Hand-over after the switchboard customer visit

The customer builds and maintains low-voltage switchboards. They need a 400 A knife-blade fuse link, one per phase, to protect feeder cables against overload and short circuit. Volume is 50,000 a year.

**Electrical**
- 380 V AC and 220 V DC, general-purpose (gG) characteristic.
- Carries 500 A for three hours; opens within three hours at 640 A.
- Melting integral 0.8 to 2.2 million A²s, to grade with their other fuses.
- Breaks 40 kA at 380 V.
- At most 35 W lost at 400 A, warm. Their cubicles already run hot.
- At least 55 mm along the insulating surface between the live ends.

**What it fits**
- PN2-400 fuse bases, with sprung jaws. Length over the blade tips 165 to 170 mm. Blades 6 ± 0.1 mm thick, 33 to 36 mm wide, projecting 46 to 51 mm, in one plane within 0.5 mm. The link is pushed in and drawn out edgewise.
- The existing insulated puller. It hooks two T-shaped heads, 11 mm wide on necks of 7 mm at most, in metal up to 2 mm thick. The heads' tops are 44 to 46 mm from the link's axis, and their outer faces 72 to 74 mm apart.
- Drawing a link takes up to 400 N, shared by the two heads.
- 75 mm between phase barriers.

**Use**
- Indoors, up to 40 °C, humid in summer. No asbestos.
- At most 1.1 kg, since it is handled at arm's length on the puller.
- Their workshop rebuilds blown links, so it must come apart with its outer parts reusable.

**Cost**
Works cost of €9 at most.

**Our side**
We have a tool room, machining, thermoset moulding, presses, brazing furnaces, resistance welding, plating and an assembly hall. Regular suppliers cover castings, ceramics, rubber, rolled metals, minerals, fixings and solders.

The designer's answer:

The jaws and the puller fix the outside of this link. My freedom is in what melts, what surrounds it, and how the ends are built. Three currents govern the melting part: 500 A must not open it, 640 A must, and 40 kA must be stopped before it peaks.

**Copper that melts on time**

I start with the melting integral. Copper melts at roughly 100,000 A²s for each mm⁴ of section squared, so the band of 0.8 to 2.2 million A²s asks for 2.8 to 4.7 mm² at the narrowest place. Silver is the classic choice, but the ribbons I end up with would need about 8 g of it. At around €1 a gram that takes most of the €9, so they are copper.

One thick strip would have the section but little surface to give its heat to the filling. I divide it into four ribbons of 0.15 mm foil, each with three branches. Every branch is pinched to 1.7 mm, so a row has 12 × 1.7 × 0.15 = 3.06 mm², or 0.94 million A²s. Four 22 mm ribbons side by side need 88 mm, and the barriers are 75 mm apart. They therefore stand in a square round the axis, in a 52 mm round bore.

The bore is filled with dry quartz sand, grain 0.2 to 0.4 mm, which cools the ribbons and quenches the arcs. Peak supply voltage is 380 × 1.414 = 537 V. With five rows of necks in series, each arc must hold 107 V. At a cautious 20 V/mm in sand that is 5.4 mm of burnt ribbon, and the rows are 8 and 12 mm apart. At least 4 mm of sand lies between the necks and the bore.

A long overload is a different problem, because copper melts at 1,085 °C and I can't let the link get near that. Each branch carries a bead of tin on its middle neck. Tin melts at 232 °C and then dissolves the copper under it. I estimate the beads at 185 to 210 °C at 500 A and 410 to 500 °C at 640 A, which is the right side of 232 °C both times. Wider necks would waste less power but run cooler at 640 A, and the tin would become unreliable. Kept narrow, they waste a little more than the brief allows.

The ribbons also need slack. The body, gaskets and jig can differ by about 0.4 mm in length, and copper grows as it warms. Each ribbon has two 4 mm offsets, 14 mm either side of its middle, where the branches are tied together across the full width. Shared between them, 0.4 mm turns each offset by only 3°. Growth with heat comes later, in packed sand, so load cycling must show whether the necks are spared.

**Ends that carry current and take the pull**

The blades are 6 × 35 mm copper, tin plated. At 400 A that is 400 / 210 = 1.9 A/mm². They are cropped from drawn flat bar of that section, so the drawn faces are the contact faces.

The simplest end would be one thick copper plate holding the blade, the ribbons and the puller's head. At 5 mm thick it weighs about 180 g. A steel plate with a small copper disc behind it weighs about 100 g. The thick plate takes the link from 0.98 to 1.14 kg, over the limit, adds some €2 of copper, and its head is too thick for the puller. So I split the jobs: a 45 × 5 mm copper disc carries the current, and a 1.5 mm S235 plate carries the pull.

Each blade has a 24 mm tenon, riveted into the disc and soft soldered with Sn97Cu3. Brazing would soften the copper. The ribbons' feet are spot welded to the disc, which is left bare for that. Two M4 screws draw the disc against the plate, metal to metal, and it covers the blade slot from inside.

Each head takes 200 N. Its neck is 6.5 × 1.5 mm, so 200 / 9.75 = 21 MPa. The jaws grip about 25 mm further out than the head, which puts 200 × 0.0246 = 4.9 Nm through the clamped disc. At 1.2 Nm each M4 screw gives about 1.2 / (0.2 × 0.004) = 1.5 kN. The pair holds a disc of 22.5 mm radius flat up to about 3,000 × 0.0225 / 4 = 17 Nm. The moment reaches the corner screws as about 50 N each, 14 mm beyond the disc. Over some 20 mm of plate width that bends the sheet to about 90 MPa.

**A porcelain body that is never quite to size**

The body is bought glazed porcelain, 66 mm square and 68 mm long. It neither chars nor tracks beside hot sand. Its section varies by up to 2% after firing, so nothing may fit it closely. I have the ends ground to length within 0.1 mm, because the length sets the puller's spacing.

Pressed caps gripping the porcelain would need a close fit. With 8 mm skirts they would also leave 69.6 − 16 = 53.6 mm between live ends, under the 55 mm asked. Flat plates with four M4 screws each, in threads formed in the porcelain, avoid both and let the workshop open the link. The plate's screw holes are slots along the diagonals, 0.7 mm of travel each way, to follow the firing. The screws reach 8.8 mm into 12 mm holes, with spring washers to keep them tight through heat cycles.

Between plate and body goes a 1 mm gasket of mineral-fibre paper, a thin felt, squeezed to 0.8 mm. It evens out the joint and keeps the sand in.

At 100,000 plates and discs and 200,000 ribbons a year, dies pay for themselves. The plates are pierced, embossed and blanked, then tumbled, zinc plated and yellow passivated. The discs are blanked, then drilled and tapped. The ribbons come off a fine progressive die, and the gaskets off a steel-rule die. Screws, washers, rivets, tin and sand are bought.

**Sand last**

If the sand went in before the second plate, I would be tightening screws over loose grains and leaving a void. So each plate has a 4.9 mm filling hole, and the disc has four rim notches, one of which always lies under it.

The blades are riveted and soldered into the discs, and the tin is melted onto the loose ribbons. A jig holds both blades in line while the ribbons are welded. The first plate is screwed to its disc in the jig. Gasket and body are lowered over the unit, the 45 mm disc passing the 52 mm bore, and the corner screws go in. The second gasket and plate follow, with both blades clamped in one plane while the screws are tightened. One filling hole is riveted shut, sand is poured through the other, vibrated and topped up, and the second closed-end rivet seals it.

**Against the brief**

- Carry 500 A, open at 640 A, in air up to 40 °C, and keep to the gG melting times at higher currents: to be tested. The margin depends on the base, because jaws that cool the blades much better leave some copper undissolved.
- Melting integral: not yet shown. The sum gives 0.94 million A²s, but 3.06 mm² is only 8% above the 2.83 mm² that gives the lower limit of 0.8 million, and the melting constant is rough. Tolerances for foil and necks must be worked out to stay above that limit; a fusing test must confirm it.
- 40 kA at 380 V, and 220 V DC: to be tested.
- 35 W: missed. About 0.18 mΩ cold gives 29 W; copper some 70 K warmer makes it about 37 W. This is the price of necks that run hot enough to melt the tin at 640 A. Alternating current also heats the steel plates a little, which is not counted here. Before release the foil must be made thicker and its necks narrower, so that they keep their 3.06 mm² while the rest of each ribbon wastes less. How thick has to be worked out with the plates' heat counted, and the bead temperatures with it, since cooler ribbons may leave the tin too cold at 640 A. The model still has the 0.15 mm foil with 1.7 mm necks.
- Insulation: met, 68 mm of porcelain surface.
- Base: met on length (167 mm), blade section (6 × 35 mm) and blade projection (46.7 mm, of which the screw heads beside the blade take 3.7 mm). The blades' edges are square, so entry relies on the jaws' flare. A trial in a PN2-400 base must show before release that the jaws clear the screw heads and take the edges; if not, the heads must be made lower or the edges chamfered.
- Blades in one plane within 0.5 mm: to be gauged on every link. It rests on the jig, not on the parts.
- Puller: met. Heads 11 mm wide on 6.5 mm necks in 1.5 mm sheet, tops 44.5 mm from the axis, 72.6 mm over the outer faces.
- 400 N pull: met by calculation, 21 MPa in the necks and about 90 MPa in the plates, where S235 yields at 235 MPa.
- Barriers: met, 66 mm wide, or 67.3 mm with the largest body.
- Mass: met, about 0.98 kg.
- Rebuilding: met in part. The screws come out and the rivets drill out, so the body and plates can be used again. The blades are joined to the ribbons through the discs and are replaced with them. Saving them would take ribbons clamped to the discs instead of welded, and those joints would add heat. So before release the customer must say whether a rebuild set may bring new blades, ready welded to the ribbons. How often the porcelain threads can be reused is to be tested.
- Humidity: to be tested. The steel is plated, except the spring washers, which are only blackened, and felt slows damp rather than stopping it.
- No asbestos: met.
- €9: not costed. The porcelain and copper must be priced by their suppliers, and welding and assembly timed, before any dies are ordered.

design.py (build123d, millimetres) builds the pieces and their assembly, and ends with product, the parts list, where each made piece names the folder of its shop programs. Its other words: bodies: what moves as one, the first standing still; joins: how the copies of a body hold; order: each copy with the way it comes from, and how far; stands: false if it is held, hung or bolted down; mounted: what a wall, door or bench holds; set: formed after fitting; part_of: the larger machine; in_place: wound, tied or threaded where it sits; yearly: how many are made in a year; spec: the ratings, loads, sizes and flows of such a product.

FILE: design.py
"""Knife-blade fuse link, 400 A, 380 V AC, 220 V DC: four copper ribbons in quartz sand, in a porcelain body."""
from math import radians, tan

from build123d import *


LENGTH = 167  # over the blade tips
VOLTS = 380
PULL = 400  # newtons on the two lugs, to draw the link from its jaws

# Body: glazed porcelain from a porcelain works, with its ends ground to length after firing
BODY_W = 66
BODY_L = 68
GRINDING = 0.1  # scatter of the ground length either way
BODY_R = 12
HOLLOW_W, HOLLOW_DEPTH = 36, 0.6  # along each side
BORE_D = 52
CORNER_PITCH = 50
FIRING = 0.02  # scatter of the fired section, which slots in the plate take up
CORNER_DEPTH = 12  # M4 threads formed in the porcelain

GASKET_T, GASKET_FITTED = 1, 0.8  # as cut, and as squeezed when the spring washers lie flat, taken as even all round
GASKET_W = 65
GASKET_HOLE_D = 5

# End plate; heights count from the link's axis
PLATE_T = 1.5
PLATE_W, PLATE_DROP = 66, 32
PLATE_R, EAVE_R = 11, 9
GABLE_ANGLE = 33  # top edge, from the shoulders down to the sides
SHOULDER_X, SHOULDER_H, SHOULDER_R = 14, 39, 4
NOTCH_H, NOTCH_R = 33, 2
NECK_W, NECK_H = 6.5, 38.5
LUG_W, LUG_H, LUG_R = 11, 44.5, 2  # T head for the PN2 fuse puller
LUG_FLARE = 2
BOSS_D, BOSS_H, BOSS_R = 50, 0.5, 0.75  # stiffens the plate; the disc seats in it metal to metal and shuts the slot
SLOT_PLAY, SLOT_R = 0.6, 0.6
CLEAR_D = 4.5  # clearance for M4
BLADE_SCREW_PITCH = 20
FILL_D, FILL_OFFSET = 4.9, 20  # sand filling hole, for a 4.8 rivet to ISO 15976

# Blade: 6 x 35 knife contact for the jaws of a PN2-400 fuse base
BLADE_T, BLADE_W = 6, 35
TENON_W = 24
TENON_PLAY = 0.2  # in the disc's slot, both sides together, until riveting swells the tenon tight
TENON_LIP, TENON_HEAD_H = 0.6, 0.8  # its riveted head

# Contact disc
DISC_D, DISC_T = 45, 5
FILL_NOTCH_D = 13  # four in the rim, so that one lies under the filling hole either way round

# Element: 3.1 mm2 in each row of necks; the tin stays solid at 500 A and dissolves the middle necks before 640 A
ELEMENTS, BRANCHES = 4, 3
FOIL_T, BEND_R = 0.15, 0.5
BRANCH_W, SLIT_W, NECK = 6, 2, 1.7
NECK_ROWS = (-20, -8, 0, 8, 20)
SLIT_L, TIE_L = 54, 4  # the branches are tied together across each offset
STEP_AT, STEP_H = 14, 4  # two offsets flex both ways, and take up growth with heat and the scatter of the lengths
FOOT = 5.5  # spot welded to the bare disc
ELEMENT_OFFSET = 18  # of its middle from the axis
BEAD_L, BEAD_H = 4, 1.8  # tin on the middle neck of each branch, as melted on

# Slotted round-head screws, GOST 17473 M4, on spring washers DIN 127 B
THREAD_D, THREAD_PITCH = 4, 0.7
HEAD_D, HEAD_H = 7, 2.8
DRIVE_W, DRIVE_DEPTH = 1, 1.8  # screwdriver slot
CORNER_SCREW_L, BLADE_SCREW_L = 12, 8
WASHER_D, WASHER_T, WASHER_B, WASHER_SPLIT = 7.6, 0.9, 1.5, 0.3

# Closed-end blind rivet 4.8 x 8, ISO 15976, which plugs the filling hole
RIVET_D, RIVET_L, RIVET_BORE = 4.8, 8, 2.9
RIVET_HEAD_D, RIVET_HEAD_H = 9.5, 1.5
BULB_D, BULB_L = 6.5, 2.5  # as set

# Places along the axis, from the middle of the link
PLATE_AT = BODY_L / 2 + GASKET_FITTED
BOSS_AT = PLATE_AT + BOSS_H
DISC_AT = BOSS_AT - DISC_T
BLADE_L = LENGTH / 2 - BOSS_AT

BRANCH_PITCH = BRANCH_W + SLIT_W
ELEMENT_W = BRANCHES * BRANCH_PITCH - SLIT_W
NECK_HOLE_D = BRANCH_PITCH - NECK
SLIT_INNER, SLIT_OUTER = STEP_AT - TIE_L / 2, STEP_AT + TIE_L / 2
SLITS = [(-SLIT_L / 2, -SLIT_OUTER), (-SLIT_INNER, SLIT_INNER), (SLIT_OUTER, SLIT_L / 2)]
RIBBON_HALF = [  # middle of the foil, from the offset to the foot's tip
    (STEP_AT, FOIL_T / 2),
    (STEP_AT, FOIL_T / 2 - STEP_H),
    (DISC_AT - FOIL_T / 2, FOIL_T / 2 - STEP_H),
    (DISC_AT - FOIL_T / 2, FOOT - STEP_H),
]
CORNERS = [(x * CORNER_PITCH / 2, y * CORNER_PITCH / 2) for x in (-1, 1) for y in (-1, 1)]
CORNER_SLOTS = [[(x * f, y * f) for f in (1 - FIRING, 1 + FIRING)] for x, y in CORNERS]
BLADE_SCREWS = [(x * BLADE_SCREW_PITCH / 2, 0) for x in (-1, 1)]
FILL_NOTCHES = [tuple(p.position)[:2] for p in PolarLocations(DISC_D / 2, ELEMENTS, start_angle=180 / ELEMENTS)]
FILL_HOLE = tuple(Vector(-1, -1).normalized() * FILL_OFFSET)[:2]  # on the diagonal, over a notch
EAVE_H = SHOULDER_H - (PLATE_W / 2 - SHOULDER_X) * tan(radians(GABLE_ANGLE))
PLATE_HALF = [  # x, y, corner radius
    (PLATE_W / 2, -PLATE_DROP, PLATE_R),
    (PLATE_W / 2, EAVE_H, EAVE_R),
    (SHOULDER_X, SHOULDER_H, SHOULDER_R),
    (NECK_W / 2, NOTCH_H, NOTCH_R),
    (NECK_W / 2, NECK_H, LUG_R),
    (LUG_W / 2, NECK_H + LUG_FLARE, LUG_R),
    (LUG_W / 2, LUG_H, LUG_R),
]
PLATE_OUTLINE = PLATE_HALF + [(-x, y, r) for x, y, r in reversed(PLATE_HALF)]

# The ribbons lie in a square round the axis, feet outward, and each branch has its bead
ELEMENT_PLACES = [Rot(0, 0, 360 * i / ELEMENTS) * Pos(0, ELEMENT_OFFSET) * Rot(-90, 0, 0) for i in range(ELEMENTS)]
BEAD_PLACES = [e * Pos(0, 0, FOIL_T) * b for e in ELEMENT_PLACES for b in GridLocations(BRANCH_PITCH, 0, BRANCHES, 1)]
ENDS = [Rot(0, turn, 0) for turn in (0, 180)]  # z runs out along a blade
RIVET_PLACE = Pos(*FILL_HOLE, BOSS_AT + PLATE_T)
BLADE_SEATS = [Pos(x, y, BOSS_AT + PLATE_T) for x, y in BLADE_SCREWS]
BLADE_PLACE = Pos(0, 0, BOSS_AT) * Rot(0, -90, 0)
UP = (Align.CENTER, Align.CENTER, Align.MIN)
DOWN = (Align.CENTER, Align.CENTER, Align.MAX)


def make_body():
    with BuildPart() as body:
        with BuildSketch():
            RectangleRounded(BODY_W, BODY_W, BODY_R)
            with BuildSketch(mode=Mode.SUBTRACT):
                with BuildLine():
                    arc = SagittaArc((BODY_W / 2, -HOLLOW_W / 2), (BODY_W / 2, HOLLOW_W / 2), HOLLOW_DEPTH)
                    Line(arc @ 0, arc @ 1)
                make_face()
                mirror(about=Plane.YZ)
            Circle(BORE_D / 2, mode=Mode.SUBTRACT)
        extrude(amount=BODY_L / 2, both=True)
        with Locations(Plane.XY.offset(BODY_L / 2), Plane.YX.offset(BODY_L / 2)), Locations(*CORNERS):
            Hole(THREAD_D / 2, CORNER_DEPTH)
    return body.part


def make_gasket():
    with BuildPart() as gasket:
        with BuildSketch():
            RectangleRounded(GASKET_W, GASKET_W, BODY_R)
            Circle(BORE_D / 2, mode=Mode.SUBTRACT)
            with Locations(*CORNERS):
                Circle(GASKET_HOLE_D / 2, mode=Mode.SUBTRACT)
        extrude(amount=GASKET_T)
    return gasket.part


def make_end_plate():
    with BuildPart() as plate:
        with BuildSketch():
            with BuildLine():
                FilletPolyline([p[:2] for p in PLATE_OUTLINE], radius=[p[2] for p in PLATE_OUTLINE], close=True)
            make_face()
        extrude(amount=PLATE_T, dir=(0, 0, 1))
        with Locations((0, 0, PLATE_T)):
            Cone(BOSS_D / 2 + BOSS_H, BOSS_D / 2, BOSS_H, align=UP)
        Cone(BOSS_D / 2 + BOSS_H, BOSS_D / 2, BOSS_H, align=UP, mode=Mode.SUBTRACT)
        fillet(plate.faces().filter_by(GeomType.CONE).edges().filter_by(GeomType.CIRCLE), BOSS_R)
        with BuildSketch():
            RectangleRounded(BLADE_T + SLOT_PLAY, BLADE_W + SLOT_PLAY, SLOT_R)
            with Locations(*BLADE_SCREWS):
                Circle(CLEAR_D / 2)
            with Locations(FILL_HOLE):
                Circle(FILL_D / 2)
            for corner, (_, outer) in zip(CORNERS, CORNER_SLOTS):
                SlotCenterPoint(corner, outer, CLEAR_D)
        extrude(amount=PLATE_T + BOSS_H, mode=Mode.SUBTRACT)
    return plate.part


def blade_blank(tenon_length):
    with BuildPart() as blank:
        with BuildSketch():
            Rectangle(BLADE_L, BLADE_W, align=(Align.MIN, Align.CENTER))
            Rectangle(tenon_length, TENON_W, align=(Align.MAX, Align.CENTER))
        extrude(amount=BLADE_T / 2, both=True)
    return blank.part


def make_blade():
    with BuildPart() as blade:
        add(blade_blank(DISC_T))
        with BuildSketch(Plane.YZ):
            Rectangle(TENON_W + TENON_PLAY, BLADE_T + TENON_PLAY)
        extrude(amount=-DISC_T)
        with BuildSketch(Plane.YZ.offset(-DISC_T)):
            RectangleRounded(TENON_W + 2 * TENON_LIP, BLADE_T + 2 * TENON_LIP, TENON_LIP)
        extrude(amount=-TENON_HEAD_H)
    return blade.part


def make_contact_disc():
    with BuildPart() as disc:
        with BuildSketch():
            Circle(DISC_D / 2)
            with Locations(*FILL_NOTCHES):
                Circle(FILL_NOTCH_D / 2, mode=Mode.SUBTRACT)
            Rectangle(BLADE_T + TENON_PLAY, TENON_W + TENON_PLAY, mode=Mode.SUBTRACT)
        extrude(amount=DISC_T)
        with Locations(*BLADE_SCREWS):
            Hole(THREAD_D / 2)
    return disc.part


def make_element():
    with BuildPart() as element:
        with BuildSketch(Plane.YZ):
            with BuildLine():
                FilletPolyline([(-y, z) for y, z in reversed(RIBBON_HALF)] + RIBBON_HALF, radius=BEND_R + FOIL_T / 2)
            trace(line_width=FOIL_T)
        extrude(amount=ELEMENT_W / 2, both=True)
        with BuildSketch():
            for start, end in SLITS:
                with Locations((0, (start + end) / 2)), GridLocations(BRANCH_PITCH, 0, BRANCHES - 1, 1):
                    SlotOverall(end - start, SLIT_W, rotation=90)
            with Locations(*[(0, y) for y in NECK_ROWS]), GridLocations(BRANCH_PITCH, 0, BRANCHES + 1, 1):
                Circle(NECK_HOLE_D / 2)
        extrude(amount=FOOT, both=True, mode=Mode.SUBTRACT)
    return element.part


def make_tin_bead():
    with BuildPart() as bead:
        with BuildSketch(Plane.YZ):
            with BuildLine():
                arc = SagittaArc((-BEAD_L / 2, 0), (BEAD_L / 2, 0), BEAD_H)
                Line(arc @ 0, arc @ 1)
            make_face()
        extrude(amount=BRANCH_W / 2, both=True)
        with GridLocations(BRANCH_PITCH, 0, 2, 1):
            Hole(NECK_HOLE_D / 2)
    return bead.part


def make_sand():
    element, bead = make_element(), make_tin_bead()
    end_pieces = [Pos(0, 0, PLATE_AT) * make_end_plate(), Pos(0, 0, DISC_AT) * make_contact_disc(), BLADE_PLACE * make_blade(),
                  RIVET_PLACE * make_sealing_rivet(), *[seat * Pos(0, 0, WASHER_T) * make_blade_screw() for seat in BLADE_SEATS]]
    with BuildPart() as sand:  # loose grains, drawn as the room that they fill from plate to plate
        Cylinder(BORE_D / 2, 2 * BOSS_AT)
        add([end * piece for end in ENDS for piece in end_pieces], mode=Mode.SUBTRACT)
        add([place * element for place in ELEMENT_PLACES], mode=Mode.SUBTRACT)
        add([place * bead for place in BEAD_PLACES], mode=Mode.SUBTRACT)
    return sand.part


def make_screw(length):
    with BuildPart() as screw:
        with BuildSketch(Plane.XZ):
            with BuildLine():
                Polyline((0, HEAD_H), (0, -length), (THREAD_D / 2, -length), (THREAD_D / 2, 0), (HEAD_D / 2, 0))
                TangentArc((0, HEAD_H), (HEAD_D / 2, 0), tangent=(1, 0))
            make_face()
        revolve(axis=Axis.Z)
        chamfer(screw.edges().sort_by(Axis.Z)[0], THREAD_PITCH / 2)
        with Locations((0, 0, HEAD_H)):
            Box(DRIVE_W, HEAD_D, DRIVE_DEPTH, align=DOWN, mode=Mode.SUBTRACT)
    return screw.part


def make_corner_screw():
    return make_screw(CORNER_SCREW_L)


def make_blade_screw():
    return make_screw(BLADE_SCREW_L)


def make_sealing_rivet():
    shank, bulb_end = RIVET_D / 2, -PLATE_T - BULB_L
    with BuildPart() as rivet:
        with BuildSketch(Plane.XZ):
            with BuildLine():
                TangentArc((0, RIVET_HEAD_H), (RIVET_HEAD_D / 2, 0), tangent=(1, 0))
                Polyline((RIVET_HEAD_D / 2, 0), (shank, 0), (shank, -PLATE_T), (BULB_D / 2, -PLATE_T), (shank, bulb_end),
                         (shank, -RIVET_L), (0, -RIVET_L), (0, RIVET_HEAD_H))
            make_face()
        revolve(axis=Axis.Z)
        Cylinder(RIVET_BORE / 2, RIVET_HEAD_H, align=UP, mode=Mode.SUBTRACT)  # down to the broken mandrel
    return rivet.part


def make_spring_washer():
    with BuildPart() as washer:
        Cylinder(WASHER_D / 2, WASHER_T, align=UP)
        Hole(WASHER_D / 2 - WASHER_B)
        with Locations(Location((WASHER_D / 2, 0, WASHER_T / 2), (30, 0, 0))):
            Box(WASHER_D / 2, WASHER_SPLIT, 4 * WASHER_T, mode=Mode.SUBTRACT)
    return washer.part


if __name__ == "__main__":
    body, plate, sand = make_body(), make_end_plate(), make_sand()
    gasket, rivet = make_gasket(), make_sealing_rivet()
    blade, disc, element, bead = make_blade(), make_contact_disc(), make_element(), make_tin_bead()
    corner_screw, blade_screw, washer = make_corner_screw(), make_blade_screw(), make_spring_washer()
    middle = Pos(0, 0, BODY_W / 2) * Rot(90, 0, 0)
    ends = [middle * end for end in ENDS]
    corner_seats = [end * Pos(x, y, PLATE_AT + PLATE_T) for end in ends for x, y in CORNERS]
    blade_seats = [end * seat for end in ends for seat in BLADE_SEATS]
    assembly = Compound(children=[
        middle * body,  # Body-1
        middle * sand,  # Sand-1
        *[end * Pos(0, 0, BODY_L / 2) * gasket for end in ends],  # Gasket
        *[end * Pos(0, 0, PLATE_AT) * plate for end in ends],  # End plate
        *[end * RIVET_PLACE * rivet for end in ends],  # Sealing rivet
        *[end * BLADE_PLACE * blade for end in ends],  # Blade
        *[end * Pos(0, 0, DISC_AT) * disc for end in ends],  # Contact disc
        *[middle * place * element for place in ELEMENT_PLACES],  # Element
        *[middle * place * bead for place in BEAD_PLACES],  # Tin bead
        *[seat * washer for seat in corner_seats + blade_seats],  # Spring washer
        *[seat * Pos(0, 0, WASHER_T) * corner_screw for seat in corner_seats],  # Corner screw
        *[seat * Pos(0, 0, WASHER_T) * blade_screw for seat in blade_seats],  # Blade screw
    ])


def copies(name, first, last):
    return [f"{name}-{i}" for i in range(first, last + 1)]


def thread(male, x, y, start, end):
    return {"male": male, "d": THREAD_D, "pitch": THREAD_PITCH, "from": [x, y, start], "to": [x, y, end]}


def screw_entry(length):
    return {"bought": f"slotted round-head screw M{THREAD_D} x {length}, GOST 17473", "material": "zinc steel",
            "finish": "zinc steel", "threads": [thread(True, 0, 0, 0, -length)]}


NEAR, FAR = [0, -1, 0], [0, 1, 0]
OUTWARD = [[0, 0, 1], [-1, 0, 0], [0, 0, -1], [1, 0, 0]]  # of each ribbon

product = {
    "name": "Knife-blade fuse link 400 A",
    "yearly": 50000,
    "pieces": {
        "Body": {"bought": f"glazed porcelain fuse body {BODY_W} x {BODY_W} x {BODY_L}, ends ground to +-{GRINDING}",
                 "material": "porcelain", "finish": "#e4dacb ceramic", "grams": 337,
                 "threads": [thread(False, x, y, s * BODY_L / 2, s * (BODY_L / 2 - CORNER_DEPTH))
                             for x, y in CORNERS for s in (-1, 1)]},
        "Sand": {"bought": "dried quartz sand, grain 0.2 to 0.4", "material": "quartz sand", "finish": "#d9c9a3 sand", "grams": 211},
        "Gasket": {"folder": "gasket", "material": "felt", "finish": "#3a3028 felt"},
        "End plate": {"folder": "end_plate", "material": "mild steel S235", "finish": "#94743c zinc steel"},  # yellow passivated
        "Sealing rivet": {"bought": f"blind rivet {RIVET_D} x {RIVET_L}, closed end, steel, ISO 15976", "material": "zinc steel",
                          "finish": "zinc steel", "set": True},
        "Blade": {"folder": "blade", "material": "copper", "finish": "tin", "set": True},
        "Contact disc": {"folder": "contact_disc", "material": "copper", "finish": "copper",
                         "threads": [thread(False, x, y, DISC_T, 0) for x, y in BLADE_SCREWS]},
        "Element": {"folder": "element", "material": "copper", "finish": "copper"},
        "Tin bead": {"bought": "tin solder preform, Sn 99.9", "material": "tin", "finish": "tin", "grams": 0.08},
        "Spring washer": {"bought": "spring lock washer M4, DIN 127 B, 4.1 x 7.6 x 0.9", "material": "spring steel",
                          "finish": "blackened steel", "grams": 0.186},
        "Corner screw": screw_entry(CORNER_SCREW_L),
        "Blade screw": screw_entry(BLADE_SCREW_L),
    },
    "bodies": {"link": []},
    "joins": [
        *[[f"Blade-{i}", f"Contact disc-{i}", how] for i in (1, 2) for how in ("stake", "solder")],  # Sn97Cu3, so the copper stays hard
        *[[e, f"Contact disc-{i}", "weld"] for e in copies("Element", 1, ELEMENTS) for i in (1, 2)],  # spot welds, made from the foil's side
        *[[f"Tin bead-{i + 1}", f"Element-{i // BRANCHES + 1}", "solder"] for i in range(ELEMENTS * BRANCHES)],
    ],
    "order": [
        *[{"group": f"contact {i}", "steps": [{"put": [f"Contact disc-{i}"]}, {"put": [f"Blade-{i}"], "from": way, "travel": 10}]}
          for i, way in ((1, NEAR), (2, FAR))],
        *[{"group": f"ribbon {i + 1}", "steps": [  # tinned before it is welded in
            {"put": [f"Element-{i + 1}"]},
            {"put": copies("Tin bead", i * BRANCHES + 1, (i + 1) * BRANCHES), "from": way, "travel": 10}]}
          for i, way in enumerate(OUTWARD)],
        {"put": ["@contact 1"]},  # a jig holds both contacts until the ribbons are welded and the near plate is on
        *[{"put": [f"@ribbon {i + 1}"], "from": way, "travel": 20} for i, way in enumerate(OUTWARD)],
        {"put": ["@contact 2"], "from": FAR, "travel": 10},
        {"put": ["End plate-1"], "from": NEAR, "travel": 55},
        {"put": copies("Spring washer", 9, 10), "from": NEAR, "travel": 50},
        {"put": copies("Blade screw", 1, 2), "from": NEAR, "travel": 55},  # tightened to 1.2 Nm
        {"put": ["Gasket-1"], "from": FAR, "travel": 125},
        {"put": ["Body-1"], "from": FAR, "travel": 125},
        {"put": copies("Spring washer", 1, 4), "from": NEAR, "travel": 50},
        {"put": copies("Corner screw", 1, 4), "from": NEAR, "travel": 60},
        {"put": ["Gasket-2"], "from": FAR, "travel": 55},
        {"put": ["End plate-2"], "from": FAR, "travel": 55},
        {"put": copies("Spring washer", 5, 8) + copies("Spring washer", 11, 12), "from": FAR, "travel": 50},
        {"put": copies("Corner screw", 5, 8), "from": FAR, "travel": 60},  # with both blades clamped in one plane
        {"put": copies("Blade screw", 3, 4), "from": FAR, "travel": 55},  # tightened to 1.2 Nm
        {"put": ["Sealing rivet-1"], "from": NEAR, "travel": 60},
        {"put": ["Sand-1"], "in_place": "poured"},  # through the far filling hole, held uppermost; vibrated and topped up
        {"put": ["Sealing rivet-2"], "from": FAR, "travel": 60},
    ],
    "part_of": "low-voltage switchboard",  # its enclosure guards the blades and plates, which are live
    "stands": False,
    "mounted": ["Blade-1", "Blade-2"],  # gripped by the sprung jaws of the fuse base, not bolted
    "spec": {"volts": VOLTS, "size": [BODY_W, LENGTH, BODY_W / 2 + LUG_H],
             "loads": [{"on": f"End plate-{i}", "newtons": PULL / 2, "way": [0, 0, 1],
                        "at": [0, s * (PLATE_AT + PLATE_T / 2), BODY_W / 2 + LUG_H - LUG_R]} for i, s in ((1, -1), (2, 1))]},
}
